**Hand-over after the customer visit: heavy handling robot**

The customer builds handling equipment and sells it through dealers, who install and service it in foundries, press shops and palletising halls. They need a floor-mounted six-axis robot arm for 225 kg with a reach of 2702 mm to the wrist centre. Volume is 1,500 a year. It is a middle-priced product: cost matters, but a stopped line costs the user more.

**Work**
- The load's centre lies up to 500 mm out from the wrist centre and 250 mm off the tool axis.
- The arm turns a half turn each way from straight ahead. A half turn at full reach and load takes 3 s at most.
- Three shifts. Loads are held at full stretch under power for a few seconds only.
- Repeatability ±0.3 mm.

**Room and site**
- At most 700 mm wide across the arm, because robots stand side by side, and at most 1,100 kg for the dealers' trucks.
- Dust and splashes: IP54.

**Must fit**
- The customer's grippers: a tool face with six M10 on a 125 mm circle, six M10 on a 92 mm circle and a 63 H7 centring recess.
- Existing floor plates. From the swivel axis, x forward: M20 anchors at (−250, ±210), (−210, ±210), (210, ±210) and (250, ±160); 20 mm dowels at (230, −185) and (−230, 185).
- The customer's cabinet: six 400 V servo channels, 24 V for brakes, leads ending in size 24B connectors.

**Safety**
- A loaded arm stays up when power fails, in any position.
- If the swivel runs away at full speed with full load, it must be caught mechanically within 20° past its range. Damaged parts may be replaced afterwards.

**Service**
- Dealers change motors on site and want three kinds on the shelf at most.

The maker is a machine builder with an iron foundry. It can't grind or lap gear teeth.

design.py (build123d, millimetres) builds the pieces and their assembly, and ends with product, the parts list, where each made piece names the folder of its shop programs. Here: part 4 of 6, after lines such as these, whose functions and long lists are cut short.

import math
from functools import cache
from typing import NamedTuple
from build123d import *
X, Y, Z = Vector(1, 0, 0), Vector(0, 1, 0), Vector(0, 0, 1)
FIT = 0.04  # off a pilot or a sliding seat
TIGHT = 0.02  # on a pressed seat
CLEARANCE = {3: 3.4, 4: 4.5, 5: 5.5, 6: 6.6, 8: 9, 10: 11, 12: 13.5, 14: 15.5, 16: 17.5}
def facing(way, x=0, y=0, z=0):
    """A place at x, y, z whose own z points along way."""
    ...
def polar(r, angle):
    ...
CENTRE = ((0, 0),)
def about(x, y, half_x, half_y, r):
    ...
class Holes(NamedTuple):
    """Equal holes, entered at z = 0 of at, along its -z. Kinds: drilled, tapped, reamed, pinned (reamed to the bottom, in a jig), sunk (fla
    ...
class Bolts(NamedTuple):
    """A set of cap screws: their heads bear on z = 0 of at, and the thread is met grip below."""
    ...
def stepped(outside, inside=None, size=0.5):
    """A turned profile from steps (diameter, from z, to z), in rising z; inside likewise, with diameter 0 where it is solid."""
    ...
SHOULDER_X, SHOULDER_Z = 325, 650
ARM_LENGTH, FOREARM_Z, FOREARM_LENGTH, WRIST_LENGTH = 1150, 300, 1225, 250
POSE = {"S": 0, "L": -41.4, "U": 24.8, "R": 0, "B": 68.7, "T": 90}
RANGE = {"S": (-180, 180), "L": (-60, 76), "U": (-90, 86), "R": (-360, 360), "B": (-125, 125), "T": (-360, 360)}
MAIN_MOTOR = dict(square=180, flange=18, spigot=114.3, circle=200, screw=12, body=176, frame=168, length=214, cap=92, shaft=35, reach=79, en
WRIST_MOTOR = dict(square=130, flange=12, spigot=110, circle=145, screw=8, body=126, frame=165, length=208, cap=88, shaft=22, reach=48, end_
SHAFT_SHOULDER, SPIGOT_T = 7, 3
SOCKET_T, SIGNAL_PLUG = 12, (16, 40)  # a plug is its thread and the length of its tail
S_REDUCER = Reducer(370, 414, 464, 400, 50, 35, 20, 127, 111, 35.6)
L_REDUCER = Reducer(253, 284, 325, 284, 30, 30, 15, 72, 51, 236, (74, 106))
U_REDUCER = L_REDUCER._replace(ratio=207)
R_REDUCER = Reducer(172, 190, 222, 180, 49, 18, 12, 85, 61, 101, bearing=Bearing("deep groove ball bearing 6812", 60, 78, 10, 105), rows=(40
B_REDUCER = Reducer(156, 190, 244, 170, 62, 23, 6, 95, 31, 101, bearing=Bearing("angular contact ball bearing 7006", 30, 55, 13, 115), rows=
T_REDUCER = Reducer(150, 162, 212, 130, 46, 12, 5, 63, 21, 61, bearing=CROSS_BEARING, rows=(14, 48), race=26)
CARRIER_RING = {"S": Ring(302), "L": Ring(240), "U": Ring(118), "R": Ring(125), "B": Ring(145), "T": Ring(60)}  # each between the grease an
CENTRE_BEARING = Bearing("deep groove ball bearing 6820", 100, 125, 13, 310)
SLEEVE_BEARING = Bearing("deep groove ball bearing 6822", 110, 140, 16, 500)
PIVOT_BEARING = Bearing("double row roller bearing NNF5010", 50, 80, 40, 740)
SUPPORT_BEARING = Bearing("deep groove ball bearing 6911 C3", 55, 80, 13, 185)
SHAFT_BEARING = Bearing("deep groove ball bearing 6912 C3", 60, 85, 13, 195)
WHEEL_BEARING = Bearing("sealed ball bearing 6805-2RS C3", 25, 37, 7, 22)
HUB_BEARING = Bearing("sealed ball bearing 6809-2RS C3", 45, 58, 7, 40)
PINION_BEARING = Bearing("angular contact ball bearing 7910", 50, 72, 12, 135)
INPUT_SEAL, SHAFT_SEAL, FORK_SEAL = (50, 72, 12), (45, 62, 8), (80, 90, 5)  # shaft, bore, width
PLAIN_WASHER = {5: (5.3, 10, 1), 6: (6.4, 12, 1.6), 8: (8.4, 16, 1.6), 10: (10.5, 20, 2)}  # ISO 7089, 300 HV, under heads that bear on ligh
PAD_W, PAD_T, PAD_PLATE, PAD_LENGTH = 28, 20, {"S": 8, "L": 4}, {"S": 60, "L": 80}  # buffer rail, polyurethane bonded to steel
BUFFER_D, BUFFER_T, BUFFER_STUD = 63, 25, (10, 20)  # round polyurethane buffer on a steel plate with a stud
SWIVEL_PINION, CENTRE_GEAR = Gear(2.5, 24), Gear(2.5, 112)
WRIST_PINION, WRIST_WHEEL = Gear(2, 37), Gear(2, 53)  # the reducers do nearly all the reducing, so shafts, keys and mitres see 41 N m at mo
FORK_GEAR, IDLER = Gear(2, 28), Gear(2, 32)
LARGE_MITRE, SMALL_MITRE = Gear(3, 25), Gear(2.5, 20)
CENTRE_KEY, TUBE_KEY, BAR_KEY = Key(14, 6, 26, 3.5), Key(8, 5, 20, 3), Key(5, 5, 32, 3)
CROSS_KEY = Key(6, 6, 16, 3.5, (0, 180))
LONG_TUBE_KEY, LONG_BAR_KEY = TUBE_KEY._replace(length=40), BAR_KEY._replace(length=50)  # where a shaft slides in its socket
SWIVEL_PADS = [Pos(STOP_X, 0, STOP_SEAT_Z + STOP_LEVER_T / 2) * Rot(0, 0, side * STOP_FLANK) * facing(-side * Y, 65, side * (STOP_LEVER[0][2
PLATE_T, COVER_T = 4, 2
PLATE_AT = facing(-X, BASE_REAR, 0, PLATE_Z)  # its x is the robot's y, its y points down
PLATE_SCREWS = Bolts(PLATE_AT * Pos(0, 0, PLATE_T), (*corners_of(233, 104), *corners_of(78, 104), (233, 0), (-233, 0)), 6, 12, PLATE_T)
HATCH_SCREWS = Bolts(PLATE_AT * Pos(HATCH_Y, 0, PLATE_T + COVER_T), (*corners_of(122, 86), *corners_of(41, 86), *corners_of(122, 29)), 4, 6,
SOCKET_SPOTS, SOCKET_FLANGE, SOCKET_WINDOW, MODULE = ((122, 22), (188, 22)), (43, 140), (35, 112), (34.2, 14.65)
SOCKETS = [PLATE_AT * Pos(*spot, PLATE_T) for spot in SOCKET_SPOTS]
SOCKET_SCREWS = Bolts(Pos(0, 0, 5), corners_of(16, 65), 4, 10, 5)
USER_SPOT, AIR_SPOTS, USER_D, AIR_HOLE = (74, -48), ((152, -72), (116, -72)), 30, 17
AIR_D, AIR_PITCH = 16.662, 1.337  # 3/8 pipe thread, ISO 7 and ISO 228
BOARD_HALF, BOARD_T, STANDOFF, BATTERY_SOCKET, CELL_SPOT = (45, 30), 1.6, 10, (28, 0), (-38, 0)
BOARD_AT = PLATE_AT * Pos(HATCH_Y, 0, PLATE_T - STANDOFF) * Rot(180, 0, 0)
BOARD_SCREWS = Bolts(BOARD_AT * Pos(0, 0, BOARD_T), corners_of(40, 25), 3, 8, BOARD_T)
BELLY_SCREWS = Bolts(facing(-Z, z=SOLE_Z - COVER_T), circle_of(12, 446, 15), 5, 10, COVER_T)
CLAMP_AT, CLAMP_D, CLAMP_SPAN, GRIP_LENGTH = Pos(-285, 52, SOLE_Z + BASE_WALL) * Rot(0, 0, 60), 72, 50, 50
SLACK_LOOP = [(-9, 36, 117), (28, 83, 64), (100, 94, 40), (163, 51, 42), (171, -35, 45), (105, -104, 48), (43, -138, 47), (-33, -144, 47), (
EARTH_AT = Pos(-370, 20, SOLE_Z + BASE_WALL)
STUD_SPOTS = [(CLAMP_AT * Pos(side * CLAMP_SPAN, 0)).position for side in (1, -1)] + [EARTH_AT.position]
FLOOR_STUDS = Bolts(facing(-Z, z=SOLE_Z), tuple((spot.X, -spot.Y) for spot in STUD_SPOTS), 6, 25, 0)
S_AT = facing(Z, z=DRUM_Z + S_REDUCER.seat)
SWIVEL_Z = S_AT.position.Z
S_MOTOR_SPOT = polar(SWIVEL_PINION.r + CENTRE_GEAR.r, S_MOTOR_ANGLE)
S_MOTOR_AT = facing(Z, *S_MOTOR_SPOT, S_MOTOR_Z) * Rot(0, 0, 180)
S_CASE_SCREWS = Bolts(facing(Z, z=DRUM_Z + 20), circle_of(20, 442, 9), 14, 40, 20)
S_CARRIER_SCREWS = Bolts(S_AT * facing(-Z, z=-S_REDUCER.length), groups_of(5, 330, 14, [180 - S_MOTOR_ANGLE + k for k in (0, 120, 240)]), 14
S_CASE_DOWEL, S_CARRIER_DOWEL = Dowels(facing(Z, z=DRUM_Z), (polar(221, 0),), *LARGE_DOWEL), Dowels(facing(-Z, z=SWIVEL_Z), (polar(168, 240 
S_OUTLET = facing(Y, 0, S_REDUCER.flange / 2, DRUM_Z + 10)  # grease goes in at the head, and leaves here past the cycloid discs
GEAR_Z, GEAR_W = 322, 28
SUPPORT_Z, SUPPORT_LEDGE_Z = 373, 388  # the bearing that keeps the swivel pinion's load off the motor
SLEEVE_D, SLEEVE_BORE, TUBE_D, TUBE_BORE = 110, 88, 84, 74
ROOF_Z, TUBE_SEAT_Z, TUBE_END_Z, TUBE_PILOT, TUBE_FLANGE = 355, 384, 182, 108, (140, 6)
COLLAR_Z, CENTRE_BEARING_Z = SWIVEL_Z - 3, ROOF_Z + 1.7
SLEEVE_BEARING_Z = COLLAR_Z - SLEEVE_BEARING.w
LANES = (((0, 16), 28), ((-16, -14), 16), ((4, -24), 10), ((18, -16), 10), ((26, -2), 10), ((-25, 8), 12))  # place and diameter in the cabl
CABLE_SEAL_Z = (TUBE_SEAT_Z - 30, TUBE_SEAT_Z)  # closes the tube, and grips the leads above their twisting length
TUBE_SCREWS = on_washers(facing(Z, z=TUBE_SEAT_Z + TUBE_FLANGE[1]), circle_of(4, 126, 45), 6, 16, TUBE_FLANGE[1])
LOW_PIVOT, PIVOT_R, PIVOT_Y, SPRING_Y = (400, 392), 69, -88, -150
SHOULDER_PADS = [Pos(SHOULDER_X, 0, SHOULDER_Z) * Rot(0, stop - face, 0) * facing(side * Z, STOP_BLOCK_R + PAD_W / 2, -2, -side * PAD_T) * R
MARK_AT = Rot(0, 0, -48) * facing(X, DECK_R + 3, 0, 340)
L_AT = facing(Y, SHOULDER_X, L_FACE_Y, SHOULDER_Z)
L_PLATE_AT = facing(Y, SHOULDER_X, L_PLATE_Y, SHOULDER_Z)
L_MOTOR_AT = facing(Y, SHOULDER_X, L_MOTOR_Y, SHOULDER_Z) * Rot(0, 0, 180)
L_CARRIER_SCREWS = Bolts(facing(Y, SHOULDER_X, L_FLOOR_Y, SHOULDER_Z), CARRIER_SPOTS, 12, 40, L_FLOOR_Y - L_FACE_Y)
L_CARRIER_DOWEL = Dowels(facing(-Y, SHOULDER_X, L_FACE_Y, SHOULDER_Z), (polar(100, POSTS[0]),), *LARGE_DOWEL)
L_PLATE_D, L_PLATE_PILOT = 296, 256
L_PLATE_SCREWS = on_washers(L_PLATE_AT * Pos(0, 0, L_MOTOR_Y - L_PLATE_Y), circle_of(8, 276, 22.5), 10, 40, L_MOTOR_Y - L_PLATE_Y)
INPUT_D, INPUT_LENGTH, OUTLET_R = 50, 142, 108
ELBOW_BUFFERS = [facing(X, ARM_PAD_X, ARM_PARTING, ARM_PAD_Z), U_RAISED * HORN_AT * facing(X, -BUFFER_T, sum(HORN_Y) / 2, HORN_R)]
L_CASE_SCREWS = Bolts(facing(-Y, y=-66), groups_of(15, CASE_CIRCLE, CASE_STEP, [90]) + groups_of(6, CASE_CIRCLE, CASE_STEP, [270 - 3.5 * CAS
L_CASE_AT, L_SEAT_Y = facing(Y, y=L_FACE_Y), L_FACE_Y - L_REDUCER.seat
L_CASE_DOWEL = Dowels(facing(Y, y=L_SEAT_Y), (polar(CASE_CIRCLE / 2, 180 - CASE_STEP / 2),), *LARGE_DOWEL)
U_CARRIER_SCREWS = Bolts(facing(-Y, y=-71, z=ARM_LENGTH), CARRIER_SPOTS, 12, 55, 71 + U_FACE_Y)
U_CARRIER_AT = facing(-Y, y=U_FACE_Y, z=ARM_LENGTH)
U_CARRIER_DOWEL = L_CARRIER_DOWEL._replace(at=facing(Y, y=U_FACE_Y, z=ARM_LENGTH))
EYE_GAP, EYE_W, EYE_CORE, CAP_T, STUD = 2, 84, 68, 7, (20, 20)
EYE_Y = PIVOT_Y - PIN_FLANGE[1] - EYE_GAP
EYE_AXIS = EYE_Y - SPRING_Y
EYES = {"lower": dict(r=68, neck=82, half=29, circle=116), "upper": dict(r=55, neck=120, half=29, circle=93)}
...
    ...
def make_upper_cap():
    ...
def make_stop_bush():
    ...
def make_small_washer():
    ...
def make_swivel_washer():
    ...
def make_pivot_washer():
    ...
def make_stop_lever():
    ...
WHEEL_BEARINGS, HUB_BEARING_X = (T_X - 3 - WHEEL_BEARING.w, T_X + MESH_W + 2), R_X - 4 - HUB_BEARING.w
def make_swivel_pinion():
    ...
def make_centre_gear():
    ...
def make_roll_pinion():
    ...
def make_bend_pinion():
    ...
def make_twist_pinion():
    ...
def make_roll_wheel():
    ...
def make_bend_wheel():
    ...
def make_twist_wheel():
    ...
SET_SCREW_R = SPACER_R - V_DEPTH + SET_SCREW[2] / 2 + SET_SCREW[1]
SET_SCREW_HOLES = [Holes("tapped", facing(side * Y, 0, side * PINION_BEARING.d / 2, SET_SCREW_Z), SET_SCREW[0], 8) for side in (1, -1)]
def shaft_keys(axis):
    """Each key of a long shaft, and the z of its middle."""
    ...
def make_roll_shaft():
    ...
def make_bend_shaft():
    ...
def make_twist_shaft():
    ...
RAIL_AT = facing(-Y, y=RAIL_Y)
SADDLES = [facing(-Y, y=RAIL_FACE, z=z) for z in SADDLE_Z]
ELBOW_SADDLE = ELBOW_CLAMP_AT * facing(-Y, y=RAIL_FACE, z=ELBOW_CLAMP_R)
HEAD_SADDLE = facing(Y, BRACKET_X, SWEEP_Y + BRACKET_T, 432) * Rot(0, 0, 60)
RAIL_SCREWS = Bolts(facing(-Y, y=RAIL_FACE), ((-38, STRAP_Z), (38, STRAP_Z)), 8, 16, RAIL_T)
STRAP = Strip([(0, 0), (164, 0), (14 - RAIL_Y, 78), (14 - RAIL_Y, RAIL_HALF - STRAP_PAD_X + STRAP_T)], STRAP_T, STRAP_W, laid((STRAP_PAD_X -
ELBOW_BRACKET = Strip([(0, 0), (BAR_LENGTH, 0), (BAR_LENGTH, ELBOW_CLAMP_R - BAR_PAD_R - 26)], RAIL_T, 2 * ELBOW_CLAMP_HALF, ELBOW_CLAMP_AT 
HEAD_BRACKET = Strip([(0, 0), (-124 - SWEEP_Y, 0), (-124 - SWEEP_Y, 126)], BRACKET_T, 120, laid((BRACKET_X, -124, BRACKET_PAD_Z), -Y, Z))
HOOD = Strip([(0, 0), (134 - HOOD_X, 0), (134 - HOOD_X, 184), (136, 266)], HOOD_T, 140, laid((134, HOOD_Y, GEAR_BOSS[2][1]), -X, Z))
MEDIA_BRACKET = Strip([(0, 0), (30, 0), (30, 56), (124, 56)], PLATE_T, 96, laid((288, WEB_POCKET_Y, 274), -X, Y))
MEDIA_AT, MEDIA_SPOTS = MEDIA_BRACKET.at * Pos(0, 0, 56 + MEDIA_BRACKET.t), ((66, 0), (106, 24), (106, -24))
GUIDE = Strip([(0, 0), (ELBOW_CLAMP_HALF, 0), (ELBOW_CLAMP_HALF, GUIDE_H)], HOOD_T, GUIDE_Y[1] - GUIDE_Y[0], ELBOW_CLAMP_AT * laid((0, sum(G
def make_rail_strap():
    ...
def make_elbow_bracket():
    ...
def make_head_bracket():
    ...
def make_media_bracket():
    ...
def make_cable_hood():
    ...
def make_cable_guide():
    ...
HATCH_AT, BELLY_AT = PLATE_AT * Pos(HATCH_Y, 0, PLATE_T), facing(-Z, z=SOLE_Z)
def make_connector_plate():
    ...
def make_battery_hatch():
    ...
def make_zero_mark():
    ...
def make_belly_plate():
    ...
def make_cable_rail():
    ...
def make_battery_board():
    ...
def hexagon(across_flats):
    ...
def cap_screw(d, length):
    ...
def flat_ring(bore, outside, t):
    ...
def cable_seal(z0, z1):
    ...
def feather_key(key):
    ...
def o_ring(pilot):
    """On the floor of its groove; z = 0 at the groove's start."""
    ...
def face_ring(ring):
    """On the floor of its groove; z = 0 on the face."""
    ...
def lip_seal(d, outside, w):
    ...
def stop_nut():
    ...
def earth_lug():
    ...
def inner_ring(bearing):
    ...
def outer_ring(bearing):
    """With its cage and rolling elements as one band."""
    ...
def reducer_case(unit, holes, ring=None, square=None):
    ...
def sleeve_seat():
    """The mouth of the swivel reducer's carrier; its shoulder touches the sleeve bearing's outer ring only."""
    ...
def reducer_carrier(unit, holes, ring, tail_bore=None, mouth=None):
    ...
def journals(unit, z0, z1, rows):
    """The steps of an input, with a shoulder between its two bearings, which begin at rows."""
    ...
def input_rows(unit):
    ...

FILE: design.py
CASE_HOLES = {
    "S": [S_CASE_SCREWS.within(S_AT).sunk(16, 26), S_CASE_SCREWS.within(S_AT).clear(), S_CASE_DOWEL.above(S_AT), *grease_port(S_AT.inverse() * S_OUTLET, (S_REDUCER.flange - S_REDUCER.carrier) / 2 + 1)],
    "L": [L_CASE_SCREWS.within(L_CASE_AT).tap(), L_CASE_DOWEL.above(L_CASE_AT)],
    "U": [U_CASE_SCREWS.within(U_AT).clear(), U_CASE_DOWEL.above(U_AT)],
    "R": [R_CASE_SCREWS.within(R_AT).clear(), R_CASE_DOWEL.above(Pos(0, 0, R_FACE))],
    "B": [B_CASE_SCREWS.within(B_AT).sunk(B_REDUCER.flange_t - B_CASE_SCREWS.grip), B_CASE_SCREWS.within(B_AT).clear(), COVER_SCREWS.within(B_AT).clear(), B_CASE_DOWEL.above(B_AT)],
    "T": [T_CASE_SCREWS.within(T_AT).clear(), T_CASE_DOWEL.above(T_AT)],
}
R_CARRIER_AT = facing(X, STALK_REAR)
CARRIER_HOLES = {
    "S": [S_CARRIER_SCREWS.within(S_AT).clear(), S_CARRIER_DOWEL.above(S_AT)],
    "L": [L_CARRIER_SCREWS.within(L_AT).tap(), L_CARRIER_DOWEL.above(L_AT)],
    "U": [U_CARRIER_SCREWS.within(U_CARRIER_AT).tap(), U_CARRIER_DOWEL.above(U_CARRIER_AT)],
    "R": [STALK_SCREWS.within(R_CARRIER_AT).tap(), R_CARRIER_DOWEL.above(R_CARRIER_AT)],
    "B": [B_CARRIER_SCREWS.within(B_AT).clear(), B_CARRIER_DOWEL.above(B_AT)],
    "T": [FLANGE_SCREWS.tap(), T_CARRIER_DOWEL.above(Location())],
}
CENTRE_KEY_Z, B_KEY_Z, T_KEY_Z = GEAR_Z + GEAR_W / 2, 44, 33
B_ROWS, T_ROWS = [depth - B_FACE_Y for depth in B_REDUCER.rows], [T_AT.position.X - CROSS_X + z for z in input_rows(T_REDUCER)]  # from the apex of the mitre gear
INPUT_SCREW = Bolts(Pos(0, 0, INPUT_LENGTH), CENTRE, MAIN_MOTOR["end_screw"], 80, INPUT_LENGTH - MAIN_MOTOR["reach"])


def swivel_input():
    top = CENTRE_BEARING_Z
    with BuildPart() as part:
        spin(stepped([(SLEEVE_D - 1, SWIVEL_Z - 97, SLEEVE_BEARING_Z), (SLEEVE_BEARING.journal, SLEEVE_BEARING_Z, COLLAR_Z), (SLEEVE_D + 10, COLLAR_Z, GEAR_Z), (SLEEVE_D + TIGHT, GEAR_Z, top - 2), (106, top - 2, top), (CENTRE_BEARING.journal, top, top + CENTRE_BEARING.w - 1)], [(SLEEVE_BORE, SWIVEL_Z - 97, top + CENTRE_BEARING.w - 1)]))
        key_seat(SLEEVE_D, CENTRE_KEY, CENTRE_KEY_Z)
    return part.part


@cache
def main_input():
    """z = 0 on the motor's flange."""
    with BuildPart() as part:
        spin(stepped([(INPUT_D, SHAFT_SHOULDER + 0.5, INPUT_LENGTH)], [(MAIN_MOTOR["shaft"], SHAFT_SHOULDER + 0.5, MAIN_MOTOR["reach"]), (CLEARANCE[10], MAIN_MOTOR["reach"], INPUT_LENGTH)]))
        keyway(MAIN_MOTOR["shaft"], MAIN_MOTOR["key"], SHAFT_SHOULDER, MAIN_MOTOR["reach"])
    return part.part


def roll_input():
    z0, z1 = 2 - R_REDUCER.length, -36
    with BuildPart() as part:
        spin(stepped(journals(R_REDUCER, z0, z1, input_rows(R_REDUCER)), [(SHAFTS["R"][0] + FIT, z0, z1)]))
        keyway(SHAFTS["R"][0], TUBE_KEY.sliding, z0, z1)
    return part.part


def wrist_input(unit, start, hub, rows, key, key_z):
    """z = 0 at the apex of its mitre gear."""
    d = unit.bearing.d
    with BuildPart() as part:
        spin(stepped([(d + TIGHT, start, hub), (d + 8, hub, hub + 2), *journals(unit, hub + 2, max(rows) + unit.bearing.w + 3, rows)]))
        key_seat(d, key, key_z)
    return part.part


def motor_levels(motor):
    """Ends of the stator room and of the brake room."""
    return motor["flange"] + 12, round(0.68 * motor["frame"]), round(0.68 * motor["frame"]) + 10, motor["frame"] - 8


def motor_sockets(motor):
    return facing(X, motor["square"] / 2 + 6, 0, motor["frame"] - 30), facing(X, motor["cap"] / 2 + 3, 0, motor["frame"] + 24)


@cache
def motor_frame(large):
    motor = MAIN_MOTOR if large else WRIST_MOTOR
    half, r, cap, (z0, z1, z2, z3) = motor["square"] / 2, motor["body"] / 2, motor["cap"] / 2, motor_levels(motor)
    journal, top = motor["shaft"] / 2 + 5.05, motor["length"]
    with BuildPart() as part:
        slab(oblong(-half, half, -half, half, 26 if large else 12), 0, motor["flange"])
        spin([(0, -SPIGOT_T), (motor["spigot"] / 2 - FIT / 2, -SPIGOT_T), (motor["spigot"] / 2 - FIT / 2, 1), (0, 1)])
        if large:
            spin([(0, 1), (r, 1), (r, z0 + 8), (r - 3, z0 + 10), (r - 3, z1 - 2), (r, z1), (r, z2), (r - 2, z2 + 1), (r - 2, z3 - 4), (r, z3 - 3), (r, motor["frame"], 4), (0, motor["frame"])])
            for k in range(4):
                slab(oblong(r - 12, r + 1.5, -13, 13, 4), z2, motor["frame"] + 3, Rot(0, 0, 90 * k))
                for step in (-5, 0, 5):
                    slab(oblong(r - 6, r + 1, -2, 2, 1), z2 + 3, z3 - 5, Rot(0, 0, 45 + 90 * k + step))
        else:
            flat = r * math.sqrt(2) - half + 1
            for a, b, less in ((1, z0 + 6, 1), (z0 + 6, z1, 3), (z1, motor["frame"], 1)):
                slab(outline([point for k in range(4) for y in (-flat, flat) for point in [tuple(Vector(half - less, y).rotate(Axis.Z, 90 * k))[:2] + (4,)]]), a, b)
        spin([(0, z3), (cap + 5, z3), (cap + 5, motor["frame"] + 9, 2), (cap, motor["frame"] + 10), (cap - 2, top, 5), (0, top)])
        for at, d, block in zip(motor_sockets(motor), (motor["plug"][0], SIGNAL_PLUG[0]), (motor["plug"][0] / 2 + 6, 11)):
            slab(oblong(-block, block, -block, block, 3), -14, 0, at)
            slab(disc(d), 0, SOCKET_T, at)
        room = [(journal, -SPIGOT_T), (journal, z0), (r - 10, z0), (r - 10, z1), (15.05, z1), (15.05, z2), (r - 14, z2), (r - 14, z3), (9, z3), (9, motor["frame"] + 6), (cap - 12, motor["frame"] + 6), (cap - 12, top - 5)]
        spin([(0, -SPIGOT_T), *room, (0, top - 5)], mode=Mode.SUBTRACT)
        ring_seat(motor["ring"], facing(-Z))
        drill(motor_screws(motor, Location()).clear())
    return part.part


@cache
def motor_stator(large):
    motor = MAIN_MOTOR if large else WRIST_MOTOR
    r, (z0, z1, *_) = motor["body"] / 2 - 10, motor_levels(motor)
    gap = 0.6 * r
    return turned([(gap + 3, z0 + 2, 5), (r - 6, z0 + 2, 5), (r - 6, z0 + 14), (r, z0 + 14), (r, z1 - 14), (r - 6, z1 - 14), (r - 6, z1 - 2, 5), (gap + 3, z1 - 2, 5), (gap + 3, z1 - 14), (gap, z1 - 14), (gap, z0 + 14), (gap + 3, z0 + 14)])


def motor_key_z(motor):
    return motor["reach"] - 4 - motor["key"].length / 2


def shaft_end_screw(motor):
    """z = 0 on the motor's flange, and z along its shaft."""
    t = WASHERS[motor["end_screw"]][1]
    return Bolts(Pos(0, 0, motor["reach"] + 1 + t), CENTRE, motor["end_screw"], {10: 25, 8: 20}[motor["end_screw"]], t + 1)


@cache
def motor_rotor(large):
    """z = 0 on the flange, and z along the shaft; with magnets, brake disc and encoder hub."""
    motor = MAIN_MOTOR if large else WRIST_MOTOR
    r, (z0, z1, z2, z3) = motor["body"] / 2, motor_levels(motor)
    steps = [(16, -motor["frame"] - 22, -z2 - 6), (2 * r - 44, -z2 - 6, -z2 - 1), (30, -z2 - 1, 1 - z1), (40, 1 - z1, 14 - z1), (1.2 * (r - 10) - 1.6, 14 - z1, -14 - z0), (motor["shaft"] + 18, -14 - z0, -0.1 - z0), (motor["shaft"] + 10, -0.1 - z0, SHAFT_SHOULDER), (motor["shaft"] - 0.01, SHAFT_SHOULDER, motor["reach"])]
    with BuildPart() as part:
        spin(stepped(steps))
        key_seat(motor["shaft"], motor["key"], motor_key_z(motor))
        drill(shaft_end_screw(motor).tap())
    return part.part


@cache
def motor_brake(large):
    motor = MAIN_MOTOR if large else WRIST_MOTOR
    r, (*_, z2, z3) = motor["body"] / 2 - 14, motor_levels(motor)
    return turned([(14, z2 + 6.3), (r, z2 + 6.3), (r, z2 + 11), (r - 4, z2 + 11), (r - 4, z2 + 12), (r, z2 + 12), (r, z3), (14, z3)])


@cache
def motor_encoder(large):
    motor = MAIN_MOTOR if large else WRIST_MOTOR
    z = motor["frame"] + 6
    return turned(stepped([(motor["cap"] - 28, z, z + 26)], [(16.2, z, z + 18), (0, z + 18, z + 26)]))


@cache
def elbow_plug(d, tail):
    """z = 0 on its socket's shoulder; the lead leaves along y."""
    with BuildPart() as part:
        spin([(d / 2, 1), (0.68 * d, 1), (0.68 * d, SOCKET_T + 5, 1), (0.55 * d, SOCKET_T + 5), (0.55 * d, SOCKET_T + 1.5 * d, 0.4 * d), (0, SOCKET_T + 1.5 * d), (0, SOCKET_T), (d / 2, SOCKET_T)])
        spin([(0, 0), (0.48 * d, 0), (0.48 * d, 0.45 * tail), (0.6 * d, 0.45 * tail), (0.6 * d, 0.7 * tail, 1), (0.42 * d, 0.72 * tail), (0.32 * d, tail), (0, tail)], facing(Y, z=SOCKET_T + 0.88 * d))
    return part.part


GAUGE_AT = Rot(0, 0, 2) * Pos(0, 0, EYES["upper"]["neck"] + 24)
VALVE_PORT, GAUGE_PORT = Holes("tapped", GAUGE_AT * facing(X, CYLINDER_D / 2), 12, 14), Holes("tapped", Pos(CYLINDER_D / 2 + 15, 0, 74), 8, 10)
GAS_WAY = Holes("drilled", GAUGE_AT * Pos(CYLINDER_D / 2 - VALVE_PORT.depth - 2, 0, 24), 4, 24)  # from the gas room to the end of the filling port


def spring_cylinder():
    """z = 0 at the upper pivot."""
    top, gland = EYES["upper"]["neck"], CYLINDER_END - GLAND_T
    stop = gland - PISTON_T - (SPRING_SPAN[1] - SPRING_SPAN[0])
    r, bore = CYLINDER_D / 2, CYLINDER_BORE / 2
    outside = [(0, top - STUD[1]), (STUD[0] / 2, top - STUD[1]), (STUD[0] / 2, top), (r - 6, top), (r - 6, top + 8), (r, top + 10), (r, CYLINDER_END, 3)]
    return turned([*outside, (ROD_D / 2 + 0.05, CYLINDER_END), (ROD_D / 2 + 0.05, gland), (bore, gland), (bore, stop), (bore - 4, stop), (bore - 4, top + 40, 10), (0, top + 40)], VALVE_PORT, GAS_WAY)


def spring_rod():
    """z = 0 at the lower pivot."""
    foot, piston = EYES["lower"]["neck"], SPRING_SPAN[1] - CYLINDER_END + GLAND_T
    return turned(stepped([(STUD[0], foot - STUD[1], foot), (ROD_D, foot, piston), (CYLINDER_BORE - 0.1, piston, piston + PISTON_T)]))


def spring_valve():
    with BuildPart() as part:
        slab(oblong(CYLINDER_D / 2, CYLINDER_D / 2 + 28, -14, 14, 3), -13, 16)
        spin(stepped([(15, 16, 34), (21, 34, 52), (14, 52, 74)]), Pos(CYLINDER_D / 2 + 15, 0, 0))
        slab(disc(VALVE_PORT.d), -11, 34, facing(X, CYLINDER_D / 2))
        drill(GAUGE_PORT)
    return part.part


def spring_gauge():
    with BuildPart() as part:
        spin([(0, -8), (15, -8, 2), (15, 6), (16, 6), (16, 10), (13, 10), (13, 8), (0, 8)], facing(X, CYLINDER_D / 2 + 15, 0, 93))
        spin(stepped([(GAUGE_PORT.d, -8, 0), (11, 0, 8)]), GAUGE_PORT.at)
    return part.part


def saddle(bore=HARNESS_D + 2, span=SADDLE_SPAN):
    r, t = bore / 2, SADDLE_T
    side = [(span + 8, 0), (span + 8, t), (r + t, t, 2), (r + t, 2 * r + t, r + t - 0.1)]
    inside = [(r, 2 * r, r - 0.1), (r, 0, 2 + t)]
    with BuildPart() as part:
        slab(outline(side + [(-x, *rest) for x, *rest in side[::-1] + inside[::-1]] + inside), -SADDLE_W / 2, SADDLE_W / 2, facing(-Y))
        drill(saddle_screws(Location(), span).clear())
    return part.part


@cache
def buffer():
    r, (d, length) = BUFFER_D / 2, BUFFER_STUD
    return turned([(0, -length), (d / 2 - 0.5, -length), (d / 2, 0.5 - length), (d / 2, 0), (r, 0), (r, 3), (r - 1, BUFFER_T, 3), (0, BUFFER_T)])


@cache
def buffer_pad(axis):
    with BuildPart() as part:
        slab(oblong(*about(0, 0, PAD_LENGTH[axis] / 2, PAD_W / 2, 2)), 0, PAD_T)
        chamfer(part.faces().sort_by(Axis.Z)[-1].edges(), 1)
        bolts = pad_screws(axis)
        drill(*([bolts.tap()] if axis == "S" else [bolts.sunk(PAD_T - PAD_PLATE[axis]), bolts.clear()]))
    return part.part


@cache
def main_socket():
    (w, h), (across, pitch) = SOCKET_FLANGE, MODULE
    with BuildPart() as part:
        slab(oblong(*about(0, 0, w / 2, h / 2, 4)), 0, SOCKET_SCREWS.grip)
        slab(oblong(*about(0, 0, w / 2 - 0.5, 60, 5)), SOCKET_SCREWS.grip, 29)
        slab(oblong(*about(0, 0, across / 2, 3 * pitch, 2)), -22, 0)
        with BuildSketch(Plane.XY.offset(29)):
            with GridLocations(0, pitch, 1, 6):
                Rectangle(across - 4, pitch - 3)
        extrude(amount=-14, mode=Mode.SUBTRACT)
        drill(SOCKET_SCREWS.clear())
    return part.part


def bulkhead(d, head, height, bore):
    with BuildPart() as part:
        slab(hexagon(head), 0, 7)
        spin(stepped([(d, -18, 1), (d + 2, 1, height)], [(bore, -18, height - 4), (0, height - 4, height)]))
    return part.part


def bulkhead_nut(d, head):
    with BuildPart() as part:
        slab(hexagon(head), -PLATE_T - 6, -PLATE_T)
        slab(disc(d), -PLATE_T - 6, -PLATE_T, mode=Mode.SUBTRACT)
    return part.part


@cache
def standoff():
    return turned([(1.5, 0), (2.1, 0), (2.1, STANDOFF + COVER_T), (1.5, STANDOFF + COVER_T)])


def along(place, way=Z):
    """A direction of a place, in the product's frame."""
    return (place * Pos(way)).position - place.position


def contact(place, mate):
    """The angle about a gear's axis at which it meets its mate, and the way that its teeth run there."""
    x, y, _ = (place.inverse() * mate * Pos(Z)).position
    angle = math.degrees(math.atan2(y, x))
    return angle, along(place, Vector(*polar(1, angle + 90)))


def sense(place, mate):
    return math.copysign(1, contact(place, mate)[1].dot(contact(mate, place)[1]))


def meshed(place, gear, mate, mate_gear):
    """place, turned about its axis until its teeth stand in the gaps of the mate."""
    passed = contact(mate, place)[0] * mate_gear.teeth / 360 % 1
    return place * Rot(0, 0, contact(place, mate)[0] + sense(place, mate) * (0.5 - passed) * 360 / gear.teeth)


def toward(pivot, other):
    """A spring end's place: z outward along its pivot, x to the other pivot."""
    return Plane((pivot * Pos(0, 0, PIVOT_Y - EYE_Y)).position, x_dir=other.position - pivot.position, z_dir=along(pivot)).location


FLOOR, FLIP = Location(), Rot(180, 0, 0)
HEAD = Rot(0, 0, POSE["S"])
LOWER = HEAD * Pos(SHOULDER_X, 0, SHOULDER_Z) * Rot(0, POSE["L"], 0)
ELBOW = LOWER * Pos(0, 0, ARM_LENGTH) * Rot(0, POSE["U"], 0)
FORE = ELBOW * CASING_AT
STALK = ELBOW * Pos(FOREARM_LENGTH, 0, FOREARM_Z) * Rot(POSE["R"], 0, 0)
FORK = STALK * Rot(0, POSE["B"], 0)
TOOL = FORK * T_AT * Rot(0, 0, POSE["T"])

MOTOR_AT = {"S": HEAD * S_MOTOR_AT, "L": HEAD * L_MOTOR_AT, "U": ELBOW * U_MOTOR_AT, **{axis: ELBOW * at for axis, at in WRIST_MOTOR_AT.items()}}
ROTOR_AT = {axis: at * FLIP for axis, at in MOTOR_AT.items()}
ROTOR_AT["S"] = meshed(ROTOR_AT["S"], SWIVEL_PINION, HEAD, CENTRE_GEAR)
ROTOR_AT.update({axis: meshed(ROTOR_AT[axis], WRIST_PINION, FORE, WRIST_WHEEL) for axis in "RBT"})
MITRE_AT = FORE * Pos(0, 0, FOREARM_LENGTH) * FLIP
B_INPUT_AT = meshed(STALK * facing(-Y), LARGE_MITRE, MITRE_AT, LARGE_MITRE)
FIRST_CROSS_AT = meshed(STALK * CROSS_AT[0], SMALL_MITRE, MITRE_AT, SMALL_MITRE)
IDLER_GEAR_AT = meshed(FORK * IDLER_AT, IDLER, FIRST_CROSS_AT, FORK_GEAR)
SECOND_CROSS_AT = meshed(FORK * CROSS_AT[1], FORK_GEAR, IDLER_GEAR_AT, IDLER)
T_INPUT_AT = meshed(FORK * facing(X, CROSS_X), SMALL_MITRE, SECOND_CROSS_AT, SMALL_MITRE)
CROSS_SHAFTS, CARTRIDGES = (FIRST_CROSS_AT, SECOND_CROSS_AT), (STALK * CROSS_AT[0], FORK * CROSS_AT[1])

PINS = (HEAD * LOW_PIN_AT, LOWER * TOP_PIN_AT)
LOW_EYE_AT, TOP_EYE_AT = toward(*PINS), toward(*PINS[::-1])
ROD_AT, CYLINDER_AT = (eye * facing(X, z=EYE_AXIS) for eye in (LOW_EYE_AT, TOP_EYE_AT))
SPAN = (LOW_EYE_AT.position - TOP_EYE_AT.position).length


def sockets(axes, which):
    """The places of the power (0) or encoder (1) plugs of motors; the leads point away from the flange on the wrist motors, and sideways on the large ones."""
    return [MOTOR_AT[axis] * motor_sockets(MAIN_MOTOR if axis in "SLU" else WRIST_MOTOR)[which] * Rot(0, 0, PLUG_TURN[axis][which]) for axis in axes]


PLUG_TURN = {"S": (90, 90), "L": (90, 90), "U": (-90, -90), "R": (0, 0), "B": (0, 0), "T": (0, 0)}


def screws(bolts, *links):
    return [link * place * cap_screw(bolts.d, bolts.length) for link in links for place in bolts.places]


def washers(bolts, link):
    return [link * place for place in bolts.seats.places]


def keyed(place, d, key, z):
    return [place * Rot(0, 0, angle) * key_place(d, key, z) for angle in key.angles]


def shaft_key(axis, end):
    return FORE * key_place(SHAFTS[axis][0], *shaft_keys(axis)[end])


def threads(*sets):
    return [{"male": False, "d": holes.d, "pitch": holes.pitch, "from": place.position, "to": (place * Pos(0, 0, -holes.depth)).position} for holes in sets if holes.kind == "tapped" for place in holes.places]


def thread(male, d, pitch, z0, z1, at=Location()):
    return {"male": male, "d": d, "pitch": pitch, "from": (at * Pos(0, 0, z0)).position, "to": (at * Pos(0, 0, z1)).position}


def copies(name, last, first=1):
    return [f"{name}-{k}" for k in range(first, last + 1)]


def put(names, way, travel):
    return {"put": names if isinstance(names, list) else [names], "from": way, "travel": travel}


def bench(name, way, travel, first, *steps):
    """A group that is built aside, and the step that puts it in."""
    return [{"group": name, "steps": [{"put": first if isinstance(first, list) else [first]}, *steps]}, put(f"@{name}", way, travel)]


def buffer_steps(name, places, screw, bolts):
    return [step for k, at in enumerate(places, 1) for step in (put(f"{name} buffer-{k}", along(at), 10), put(copies(screw, 2 * k, 2 * k - 1), along(at * bolts.at), bolts.length + 18))]


def unit(name, *parts, k=1):
    return [f"{name} {part}-{k}" for part in parts]


def bearing_reducer(name):
    return unit(f"{name} reducer", "case", "carrier", "input") + [copy for k in (1, 2) for copy in unit(f"{name} reducer", "inner ring", "outer ring", k=k)]


def cross_keys(k, place):
    return [put(f"Cross key-{2 * k - 1 + n}", along(place * Rot(0, 0, angle), X), 10) for n, angle in enumerate(CROSS_KEY.angles)]


def rings(name, k=1):
    return unit(f"{name} bearing", "inner ring", "outer ring", k=k)


def motor(size, k, axis):
    return unit(f"{size} motor", "frame", "stator", "brake", "encoder", "rotor", k=k), put(f"{size} motor key-{k}", along(ROTOR_AT[axis], X), 10), put(f"{size} motor ring-{k}", along(ROTOR_AT[axis]), 90)


def cross_shaft(k):
    """The first bearing is pressed into the loose cartridge, and a sleeve through the cartridge then pushes its inner ring on to the shaft."""
    cartridge = bench(f"cartridge {k}", Y, 70, f"Cartridge-{k}", put(rings("Cross", 2 * k - 1), -Y, 20))
    return f"Cross shaft-{k}", put(f"Small shim-{k}", Y, 70), *cartridge, put(f"Cross spacer-{k}", Y, 60), put(rings("Cross", 2 * k), Y, 40), *cross_keys(k, CROSS_SHAFTS[k - 1])


def hinge(name, on, moves, place, way=Z):
    limits = {"range": [end - POSE[name] for end in RANGE[name]], "after": {axis: 0 for axis in RANGE if axis != name}} if name in RANGE else {}
    return {"name": name, "type": "hinge", "on": on, "moves": moves, "at": place.position, "axis": along(place, way), **limits}


def gearing(follows, drive, between, places, gears):
    return {"follows": follows, "drive": drive, "between": between, "ratio": sense(*places) * gears[1].teeth / gears[0].teeth}


def lead(body, link, point, way):
    """A point of a cable, and its direction there."""
    return [body, (link * Pos(*point)).position, along(link, Vector(*way).normalized())]


def plug_end(body, axis, which):
    d, tail = ((MAIN_MOTOR if axis in "SLU" else WRIST_MOTOR)["plug"], SIGNAL_PLUG)[which]
    return lead(body, sockets(axis, which)[0], (0, tail, SOCKET_T + 0.88 * d), (0, -1, 0))


def route(body, link, *points):
    """Points of a cable on one link: (x, y, z), or a point and its direction."""
    spots = [Vector(*(p[0] if len(p) == 2 else p)) for p in points]
    return [lead(body, link, spot, p[1] if len(p) == 2 else after - before) for p, spot, before, after in zip(points, spots, spots[:1] + spots, spots[1:] + spots[-1:])]


def cable(d, *points, finish="black rubber"):
    return {"d": d, "finish": finish, "through": list(points)}


def loop_places():
    """Along the slack loop, from the grip's mouth into the cable tube; at S = 0 the bundle lies in them without twist."""
    spots = [Vector(0, 0, TUBE_END_Z + 24), *map(Vector, SLACK_LOOP), (CLAMP_AT * Pos(0, -GRIP_LENGTH / 2, CLAMP_D / 2)).position]
    ways = [Z, *[((a - b).normalized() + (b - c).normalized()).normalized() for a, b, c in zip(spots, spots[1:], spots[2:])], along(CLAMP_AT, -Y)]
    places, across = [], X
    for spot, way in zip(spots, ways):
        across = (across - way * across.dot(way)).normalized()
        places.insert(0, Plane(spot, x_dir=across, z_dir=way).location)
    return places


def through_base(start, lane, onward=None):
    """From the connector plate through the grip, round the slack loop and up the cable tube into the sleeve. It twists between grip and seal."""
    (x, y), d = lane
    below = [lead("base", at, (x, y, 0), Z) for at in (LOOP_PLACES[0] * Pos(0, 0, -GRIP_LENGTH), *LOOP_PLACES)]
    return cable(d, start, *below, *route("head", HEAD, ((x, y, CABLE_SEAL_Z[0]), Z), ((x, y, FORK_OUT_Z), Z), *onward or HEAD_LOOP[:1]))


def from_socket(k, module):
    """Where the cores of some modules gather, leaning toward the grip."""
    return lead("base", SOCKETS[k], (0, (module - 2.5) * MODULE[1], -22), (-0.4 - 0.3 * k, 0.1, -1))


def cuff(body, at):
    """A rubber liner between the sleeve and a saddle."""
    return cable(HARNESS_D + 2, *[lead(body, at * Pos(0, y), SADDLE_EYE, Y) for y in (-28, 28)])


def branch(d, axis, which, *points):
    """A motor's lead, from the trunk on the head or from the sleeve's end on the elbow."""
    if axis in "SL":
        return cable(d, *route("head", HEAD, ((*LANES[which][0], FORK_OUT_Z), (0, 0, 1)), *points), plug_end("head", axis, which))
    return cable(d, SLEEVE_END, *route("elbow", ELBOW, *points), plug_end("elbow", axis, which))


def service(d, spot, *points):
    return cable(d, SLEEVE_END, *route("elbow", ELBOW, *points), lead("elbow", ELBOW * MEDIA_AT, (*spot, -18), Z))


def cable_tie(body, link, point, way):
    """A nylon tie, drawn tight round the sleeve."""
    at = link * Plane(point, z_dir=way).location
    return cable(4, *[lead(body, at, polar(HARNESS_D / 2 + 1, angle), polar(1, angle + 90)) for angle in range(0, 361, 60)], finish="white plastic")


def key_loop(bodies, place, d):
    """A feather key that makes two coaxial bodies turn together."""
    return {"between": bodies, "at": (place * Pos(d / 2, 0, 0)).position, "axis": along(place)}


def pose(seconds, *angles):
    return {"move": dict(zip("SLURBT", angles)), "seconds": seconds}


def socket_threads(motor):
    return [thread(True, d, pitch, 0, SOCKET_T, at) for at, d, pitch in zip(motor_sockets(motor), (motor["plug"][0], SIGNAL_PLUG[0]), (1.5, 1))]


FORK_OUT_Z = 410  # where the leads part above the cable tube
LOOP_PLACES = loop_places()
HEAD_LOOP = [((24, -30, 530), (0.2, -1, 0.9)), ((52, -125, 568), (-0.3, -1, 0.1)), ((-34, -190, 530), (-1, -0.3, -0.9)), ((-70, -204, 480), (-0.45, -0.2, -1)), ((-80, -212, 425), (0.2, -0.1, -1)), ((20, -222, 388), (1, 0, 0))]

# Between the rail's upper saddle and the elbow's the sleeve is 507 long; they are 500 apart at most, 390 with the forearm raised and 440 with it folded.
ELBOW_SAG = ((-28, -218, 1020), Z)
OVER_ELBOW = [((-6, -222, 210), (-0.15, 0.7, 0.7)), ((-15, -120, 230), Y), ((-15, -20, 230), Y), ((-12, 90, 228), (0.15, 1, -0.1))]  # on the bar
SLEEVE_END = lead("elbow", ELBOW * CASING_SADDLE * Pos(0, SADDLE_W), SADDLE_EYE, Y)
USER_SOCKETS = [PLATE_AT * Pos(*USER_SPOT, PLATE_T), ELBOW * MEDIA_AT * Pos(*MEDIA_SPOTS[0], 0)]
AIR_UNIONS = [PLATE_AT * Pos(*spot, PLATE_T) for spot in AIR_SPOTS] + [ELBOW * MEDIA_AT * Pos(*spot, 0) for spot in MEDIA_SPOTS[1:]]
LARGE_DOWELS = [link * place for link, pins in ((FLOOR, S_CASE_DOWEL), (HEAD, S_CARRIER_DOWEL), (HEAD, L_CARRIER_DOWEL), (LOWER, L_CASE_DOWEL), (LOWER, U_CARRIER_DOWEL), (ELBOW, U_CASE_DOWEL), (STALK, B_CARRIER_DOWEL)) for place in pins.places]
SMALL_DOWELS = [link * pins.places[0] for link, pins in ((ELBOW, FOREARM_DOWEL), (FORE, R_CASE_DOWEL), (STALK, R_CARRIER_DOWEL), (FORK, B_CASE_DOWEL), (FORK, T_CASE_DOWEL), (TOOL, T_CARRIER_DOWEL))]
INPUT_BEARINGS = {"R": [ELBOW * R_AT * Pos(0, 0, z) for z in input_rows(R_REDUCER)], "B": [B_INPUT_AT * Pos(0, 0, z) for z in B_ROWS], "T": [T_INPUT_AT * Pos(0, 0, z) for z in T_ROWS]}
SET_SCREWS = [MITRE_AT * holes.at * Pos(0, 0, SET_SCREW_R - PINION_BEARING.d / 2) for holes in SET_SCREW_HOLES]
PORTS = [HEAD * S_INLET, S_OUTLET, *[LOWER * at for at in ARM_PLUGS], *[ELBOW * at for at in CASING_PLUGS], FORE * FOREARM_PLUG, STALK * STALK_PLUG, FORK * FORK_PLUG, FORK * COVER_AT * COVER_PLUG, HEAD * L_PLATE_AT * L_OUTLET, ELBOW * U_OUTLET]
BLUE, BLACK, YELLOW, ZINC, STEEL = "#0868cc paint", "blackened steel", "#a8922c chrome", "zinc steel", "steel"
IRON, LIGHT_CASTING, ALUMINIUM, SHEET, PLATE, C45, GEAR_STEEL = "ductile iron", "aluminium A356", "aluminium 6061-T6", "mild steel S235", "structural steel S355", "steel C45", "case-hardening steel 16MnCr5"
MAIN_SERVO = "AC servo motor 4.5 kW, 28.6 N m rated, 72 N m peak, 4000 rpm at most, 400 V, with oil seal, 24 V brake of 72 N m and absolute encoder"
WRIST_SERVO = "AC servo motor 1.8 kW, 11.5 N m rated, 28.7 N m peak, 4000 rpm at most, 400 V, with oil seal, 24 V brake of 19.6 N m and absolute encoder"
GAS_SPRING = "nitrogen gas spring 30 kN at 120 bar, rod 56, stroke 250"
REDUCERS = {axis: f"cycloidal reducer {unit.flange} mm, {unit.ratio:g} to 1, with main bearings and output seal" + ", its input on two ball bearings" * bool(unit.bearing) for axis, unit in zip("SLURBT", (S_REDUCER, L_REDUCER, U_REDUCER, R_REDUCER, B_REDUCER, T_REDUCER))}


if __name__ == "__main__":
    assembly = Compound(children=[
        FLOOR * make_base(),  # Base-1
        S_AT * reducer_case(S_REDUCER, CASE_HOLES["S"]),  # Swivel reducer case-1
        HEAD * S_AT * reducer_carrier(S_REDUCER, CARRIER_HOLES["S"], CARRIER_RING["S"], TUBE_D + 0.2, sleeve_seat()),  # Swivel reducer carrier-1
        HEAD * S_AT * face_ring(CARRIER_RING["S"]),  # Swivel carrier ring-1
        S_AT * Pos(0, 0, 5 - S_REDUCER.seat - S_REDUCER.pilot_t) * o_ring(S_REDUCER.pilot),  # Swivel reducer ring-1
        HEAD * swivel_input(),  # Swivel reducer input-1
        *screws(S_CASE_SCREWS, FLOOR),  # Swivel case screw
        PLATE_AT * make_connector_plate(),  # Connector plate-1
        *screws(PLATE_SCREWS, FLOOR),  # Connector plate screw
        HATCH_AT * make_battery_hatch(),  # Battery hatch-1
        *screws(HATCH_SCREWS, FLOOR),  # Hatch screw
        *[at * standoff() for at in [HATCH_AT * Pos(*spot, COVER_T) * FLIP for spot in BOARD_SCREWS.spots]],  # Standoff
        BOARD_AT * make_battery_board(),  # Battery board-1
        *screws(BOARD_SCREWS, FLOOR),  # Board screw
        SOCKETS[0] * main_socket(),  # Main socket-1
        SOCKETS[1] * main_socket(),  # Second socket-1
        *screws(SOCKET_SCREWS, *SOCKETS),  # Socket screw
        *[at * bulkhead(USER_D, 38, 26, 20) for at in USER_SOCKETS],  # User socket
        *[at * bulkhead_nut(USER_D, 38) for at in USER_SOCKETS],  # User socket nut
        *[at * bulkhead(AIR_D, 22, 14, 10) for at in AIR_UNIONS],  # Air union
        *[at * bulkhead_nut(AIR_D, 22) for at in AIR_UNIONS],  # Air union nut
        BELLY_AT * make_belly_plate(),  # Belly plate-1
        *screws(BELLY_SCREWS, FLOOR),  # Belly screw
        *screws(FLOOR_STUDS, FLOOR),  # Floor stud
        *[at * stop_nut() for at in [Pos(spot + SADDLE_T * Z) for spot in STUD_SPOTS]],  # Stud nut
        EARTH_AT * earth_lug(),  # Earth lug-1
        LOOP_PLACES[0] * cable_seal(-GRIP_LENGTH, 0),  # Harness grip-1
        CLAMP_AT * saddle(CLAMP_D, CLAMP_SPAN),  # Grip clamp-1
        STOP_AT * make_stop_lever(),  # Stop lever-1
        STOP_AT * make_stop_bush(),  # Stop bush-1
        *screws(STOP_SCREW, FLOOR),  # Stop screw
        *[at * buffer_pad("S") for at in SWIVEL_PADS],  # Swivel buffer
        *[at * buffer_pad("L") for at in [HEAD * at for at in SHOULDER_PADS]],  # Shoulder buffer
        *screws(pad_screws("S"), *SWIVEL_PADS),  # Swivel buffer screw
        *screws(pad_screws("L"), *[HEAD * at for at in SHOULDER_PADS]),  # Buffer screw
        HEAD * make_turning_head(),  # Turning head-1
        *screws(S_CARRIER_SCREWS, HEAD),  # Swivel carrier screw
        HEAD * Pos(0, 0, GEAR_Z) * make_centre_gear(),  # Centre gear-1
        HEAD * key_place(SLEEVE_D, CENTRE_KEY, CENTRE_KEY_Z) * feather_key(CENTRE_KEY),  # Centre key-1
        HEAD * Pos(0, 0, CENTRE_BEARING_Z) * inner_ring(CENTRE_BEARING),  # Centre bearing inner ring-1
        HEAD * Pos(0, 0, CENTRE_BEARING_Z) * outer_ring(CENTRE_BEARING),  # Centre bearing outer ring-1
        HEAD * Pos(0, 0, SLEEVE_BEARING_Z) * inner_ring(SLEEVE_BEARING),  # Sleeve bearing inner ring-1
        HEAD * Pos(0, 0, SLEEVE_BEARING_Z) * outer_ring(SLEEVE_BEARING),  # Sleeve bearing outer ring-1
        HEAD * make_cable_tube(),  # Cable tube-1
        HEAD * cable_seal(*CABLE_SEAL_Z),  # Cable seal-1
        HEAD * Pos(0, 0, TUBE_GROOVES[1]) * o_ring(TUBE_PILOT),  # Cable tube ring-1
        HEAD * Pos(0, 0, TUBE_GROOVES[0]) * o_ring(TUBE_D),  # Tube end ring-1
        *[at * flat_ring(*PLAIN_WASHER[6]) for at in washers(TUBE_SCREWS, HEAD)],  # Cable tube washer
        *screws(TUBE_SCREWS, HEAD),  # Cable tube screw
        *[at * motor_frame(True) for at in [MOTOR_AT[axis] for axis in "SLU"]],  # Main motor frame
        *[at * motor_stator(True) for at in [MOTOR_AT[axis] for axis in "SLU"]],  # Main motor stator
        *[at * motor_brake(True) for at in [MOTOR_AT[axis] for axis in "SLU"]],  # Main motor brake
        *[at * motor_encoder(True) for at in [MOTOR_AT[axis] for axis in "SLU"]],  # Main motor encoder
        *[at * motor_rotor(True) for at in [ROTOR_AT[axis] for axis in "SLU"]],  # Main motor rotor
        *[at * feather_key(MAIN_MOTOR["key"]) for at in [ROTOR_AT[axis] * key_place(MAIN_MOTOR["shaft"], MAIN_MOTOR["key"], motor_key_z(MAIN_MOTOR)) for axis in "SLU"]],  # Main motor key
        *[at * face_ring(MAIN_MOTOR["ring"]) for at in [MOTOR_AT[axis] * FLIP for axis in "SLU"]],  # Main motor ring
        *screws(motor_screws(MAIN_MOTOR, FLOOR), MOTOR_AT["S"], MOTOR_AT["L"], MOTOR_AT["U"]),  # Main motor screw
        ROTOR_AT["S"] * make_swivel_pinion(),  # Swivel pinion-1
        HEAD * Pos(*S_MOTOR_SPOT, SUPPORT_Z) * inner_ring(SUPPORT_BEARING),  # Support bearing inner ring-1
        HEAD * Pos(*S_MOTOR_SPOT, SUPPORT_Z) * outer_ring(SUPPORT_BEARING),  # Support bearing outer ring-1
        ROTOR_AT["S"] * Pos(0, 0, MAIN_MOTOR["reach"] + 1) * make_swivel_washer(),  # Swivel washer-1
        *screws(shaft_end_screw(MAIN_MOTOR), ROTOR_AT["S"]),  # Swivel pinion screw
        LOWER * L_CASE_AT * reducer_case(L_REDUCER, CASE_HOLES["L"]),  # Shoulder reducer case-1
        HEAD * L_AT * reducer_carrier(L_REDUCER, CARRIER_HOLES["L"], CARRIER_RING["L"]),  # Shoulder reducer carrier-1
        HEAD * L_AT * face_ring(CARRIER_RING["L"]),  # Shoulder carrier ring-1
        LOWER * L_CASE_AT * Pos(0, 0, 5 - L_REDUCER.seat - L_REDUCER.pilot_t) * o_ring(L_REDUCER.pilot),  # Shoulder reducer ring-1
        ROTOR_AT["L"] * main_input(),  # Shoulder reducer input-1
        *screws(L_CARRIER_SCREWS, HEAD),  # Shoulder carrier screw
        HEAD * L_PLATE_AT * make_motor_plate(),  # Motor plate-1
        HEAD * L_PLATE_AT * Pos(0, 0, PLATE_GROOVE_Z) * o_ring(L_PLATE_PILOT),  # Motor plate ring-1
        *[at * flat_ring(*PLAIN_WASHER[10]) for at in washers(L_PLATE_SCREWS, HEAD)],  # Motor plate washer
        *screws(L_PLATE_SCREWS, HEAD),  # Motor plate screw
        *[at * lip_seal(*INPUT_SEAL) for at in [ROTOR_AT[axis] * Pos(0, 0, SPIGOT_T + 5) for axis in "LU"]],  # Input seal
        *screws(INPUT_SCREW, ROTOR_AT["L"], ROTOR_AT["U"]),  # Input gear screw
        HEAD * HOOD.at * make_cable_hood(),  # Cable hood-1
        *screws(HOOD_SCREWS, HEAD),  # Hood screw
        *[at * make_zero_mark() for at in (HEAD * MARK_AT, BASE_MARK_AT)],  # Zero mark
        *screws(mark_screws(FLOOR), HEAD * MARK_AT, BASE_MARK_AT),  # Zero mark screw
        HEAD * HEAD_BRACKET.at * make_head_bracket(),  # Head bracket-1
        *screws(BRACKET_SCREWS, HEAD),  # Head bracket screw
        LOWER * make_lower_arm(),  # Lower arm-1
        *screws(L_CASE_SCREWS, LOWER),  # Shoulder case screw
        *screws(U_CARRIER_SCREWS, LOWER),  # Elbow carrier screw
        *[at * buffer() for at in [LOWER * at for at in ELBOW_BUFFERS]],  # Elbow buffer
        LOWER * STRAP.at * make_rail_strap(),  # Rail strap-1
        *screws(STRAP_SCREWS, LOWER),  # Strap screw
        LOWER * RAIL_AT * make_cable_rail(),  # Cable rail-1
        *screws(RAIL_SCREWS, LOWER),  # Rail screw
        ELBOW * ELBOW_BRACKET.at * make_elbow_bracket(),  # Elbow bracket-1
        *screws(ELBOW_BRACKET_SCREWS, ELBOW),  # Elbow bracket screw
        *[at * saddle() for at in [LOWER * at for at in SADDLES] + [ELBOW * ELBOW_SADDLE, HEAD * HEAD_SADDLE, ELBOW * CASING_SADDLE]],  # Saddle
        *screws(saddle_screws(FLOOR), *[LOWER * at for at in SADDLES], ELBOW * ELBOW_SADDLE, HEAD * HEAD_SADDLE, ELBOW * CASING_SADDLE),  # Saddle screw
        *[at * make_pivot_pin() for at in PINS],  # Pivot pin
        *screws(PIN_SCREWS, *PINS),  # Pivot pin screw
        *[at * inner_ring(PIVOT_BEARING) for at in [at * Pos(0, 0, PIN_END - PIVOT_BEARING.w) for at in PINS]],  # Pivot bearing inner ring
        *[at * outer_ring(PIVOT_BEARING) for at in [at * Pos(0, 0, PIN_END - PIVOT_BEARING.w) for at in PINS]],  # Pivot bearing outer ring
        *[at * make_pivot_washer() for at in [at * Pos(0, 0, PIN_END) for at in PINS]],  # Pivot washer
        *screws(PIN_END_SCREW, *PINS),  # Pivot end screw
        LOW_EYE_AT * make_lower_eye(),  # Lower eye-1
        TOP_EYE_AT * make_upper_eye(),  # Upper eye-1
        LOW_EYE_AT * Pos(0, 0, EYE_W) * make_lower_cap(),  # Lower cap-1
        TOP_EYE_AT * Pos(0, 0, EYE_W) * make_upper_cap(),  # Upper cap-1
        *[at * flat_ring(*PLAIN_WASHER[5]) for at in washers(cap_screws(EYES["lower"]), LOW_EYE_AT) + washers(cap_screws(EYES["upper"]), TOP_EYE_AT)],  # Cap washer
        *screws(cap_screws(EYES["lower"]), LOW_EYE_AT),  # Lower cap screw
        *screws(cap_screws(EYES["upper"]), TOP_EYE_AT),  # Upper cap screw
        CYLINDER_AT * spring_cylinder(),  # Spring cylinder-1
        ROD_AT * spring_rod(),  # Spring rod-1
        CYLINDER_AT * GAUGE_AT * spring_valve(),  # Spring valve-1
        CYLINDER_AT * GAUGE_AT * spring_gauge(),  # Spring gauge-1
        ELBOW * make_elbow_casing(),  # Elbow casing-1
        ELBOW * U_AT * reducer_case(U_REDUCER, CASE_HOLES["U"]),  # Elbow reducer case-1
        LOWER * U_CARRIER_AT * reducer_carrier(U_REDUCER, CARRIER_HOLES["U"], CARRIER_RING["U"]),  # Elbow reducer carrier-1
        LOWER * U_CARRIER_AT * face_ring(CARRIER_RING["U"]),  # Elbow carrier ring-1
        ELBOW * U_AT * Pos(0, 0, 5 - U_REDUCER.seat - U_REDUCER.pilot_t) * o_ring(U_REDUCER.pilot),  # Elbow reducer ring-1
        ROTOR_AT["U"] * main_input(),  # Elbow reducer input-1
        *screws(U_CASE_SCREWS, ELBOW),  # Elbow case screw
        ELBOW * MEDIA_BRACKET.at * make_media_bracket(),  # Media bracket-1
        *screws(MEDIA_SCREWS, ELBOW),  # Media screw
        ELBOW * GUIDE.at * make_cable_guide(),  # Cable guide-1
        *screws(GUIDE_SCREWS, ELBOW),  # Guide screw
        *[at * motor_frame(False) for at in [MOTOR_AT[axis] for axis in "RBT"]],  # Wrist motor frame
        *[at * motor_stator(False) for at in [MOTOR_AT[axis] for axis in "RBT"]],  # Wrist motor stator
        *[at * motor_brake(False) for at in [MOTOR_AT[axis] for axis in "RBT"]],  # Wrist motor brake
        *[at * motor_encoder(False) for at in [MOTOR_AT[axis] for axis in "RBT"]],  # Wrist motor encoder
        *[at * motor_rotor(False) for at in [ROTOR_AT[axis] for axis in "RBT"]],  # Wrist motor rotor
        *[at * feather_key(WRIST_MOTOR["key"]) for at in [ROTOR_AT[axis] * key_place(WRIST_MOTOR["shaft"], WRIST_MOTOR["key"], motor_key_z(WRIST_MOTOR)) for axis in "RBT"]],  # Wrist motor key
        *[at * face_ring(WRIST_MOTOR["ring"]) for at in [MOTOR_AT[axis] * FLIP for axis in "RBT"]],  # Wrist motor ring
        *screws(motor_screws(WRIST_MOTOR, FLOOR), MOTOR_AT["R"], MOTOR_AT["B"], MOTOR_AT["T"]),  # Wrist motor screw
        ROTOR_AT["R"] * make_roll_pinion(),  # Roll pinion-1
        FORE * make_roll_wheel(),  # Roll wheel-1
        FORE * make_roll_shaft(),  # Roll shaft-1
        *[at * feather_key(TUBE_KEY) for at in (shaft_key("R", 0), shaft_key("R", 1))],  # Tube key
        ROTOR_AT["B"] * make_bend_pinion(),  # Bend pinion-1
        FORE * make_bend_wheel(),  # Bend wheel-1
        FORE * make_bend_shaft(),  # Bend shaft-1
        shaft_key("B", 0) * feather_key(TUBE_KEY),  # Tube key-3
        shaft_key("B", 1) * feather_key(LONG_TUBE_KEY),  # Long tube key-1
        ROTOR_AT["T"] * make_twist_pinion(),  # Twist pinion-1
        FORE * make_twist_wheel(),  # Twist wheel-1
        FORE * make_twist_shaft(),  # Twist shaft-1
        shaft_key("T", 0) * feather_key(BAR_KEY),  # Bar key-1

        shaft_key("T", 1) * feather_key(LONG_BAR_KEY),  # Long bar key-1
        *[at * make_small_washer() for at in [ROTOR_AT[axis] * Pos(0, 0, WRIST_MOTOR["reach"] + 1) for axis in "RBT"]],  # Small washer
        *screws(shaft_end_screw(WRIST_MOTOR), ROTOR_AT["R"], ROTOR_AT["B"], ROTOR_AT["T"]),  # Wrist pinion screw
        *[at * inner_ring(WHEEL_BEARING) for at in [FORE * Pos(0, 0, z) for z in WHEEL_BEARINGS]],  # Wheel bearing inner ring
        *[at * outer_ring(WHEEL_BEARING) for at in [FORE * Pos(0, 0, z) for z in WHEEL_BEARINGS]],  # Wheel bearing outer ring
        FORE * Pos(0, 0, HUB_BEARING_X) * inner_ring(HUB_BEARING),  # Hub bearing inner ring-1
        FORE * Pos(0, 0, HUB_BEARING_X) * outer_ring(HUB_BEARING),  # Hub bearing outer ring-1
        FORE * make_bearing_holder(),  # Bearing holder-1
        FORE * Pos(0, 0, HOLDER_GROOVE_Z) * o_ring(HOLDER_D),  # Holder ring-1
        FORE * Pos(0, 0, HOLDER_X[0]) * inner_ring(SHAFT_BEARING),  # Shaft bearing inner ring-1
        FORE * Pos(0, 0, HOLDER_X[0]) * outer_ring(SHAFT_BEARING),  # Shaft bearing outer ring-1
        *[at * lip_seal(*SHAFT_SEAL) for at in [FORE * Pos(0, 0, HOLDER_X[1]) * FLIP, FORE * Pos(0, 0, BULKHEAD[1] - SHAFT_SEAL[2])]],  # Shaft seal
        FORE * make_forearm(),  # Forearm-1
        *[at * flat_ring(*PLAIN_WASHER[10]) for at in washers(FOREARM_SCREWS, ELBOW)],  # Forearm washer
        *screws(FOREARM_SCREWS, ELBOW),  # Forearm screw
        ELBOW * R_AT * reducer_case(R_REDUCER, CASE_HOLES["R"]),  # Roll reducer case-1
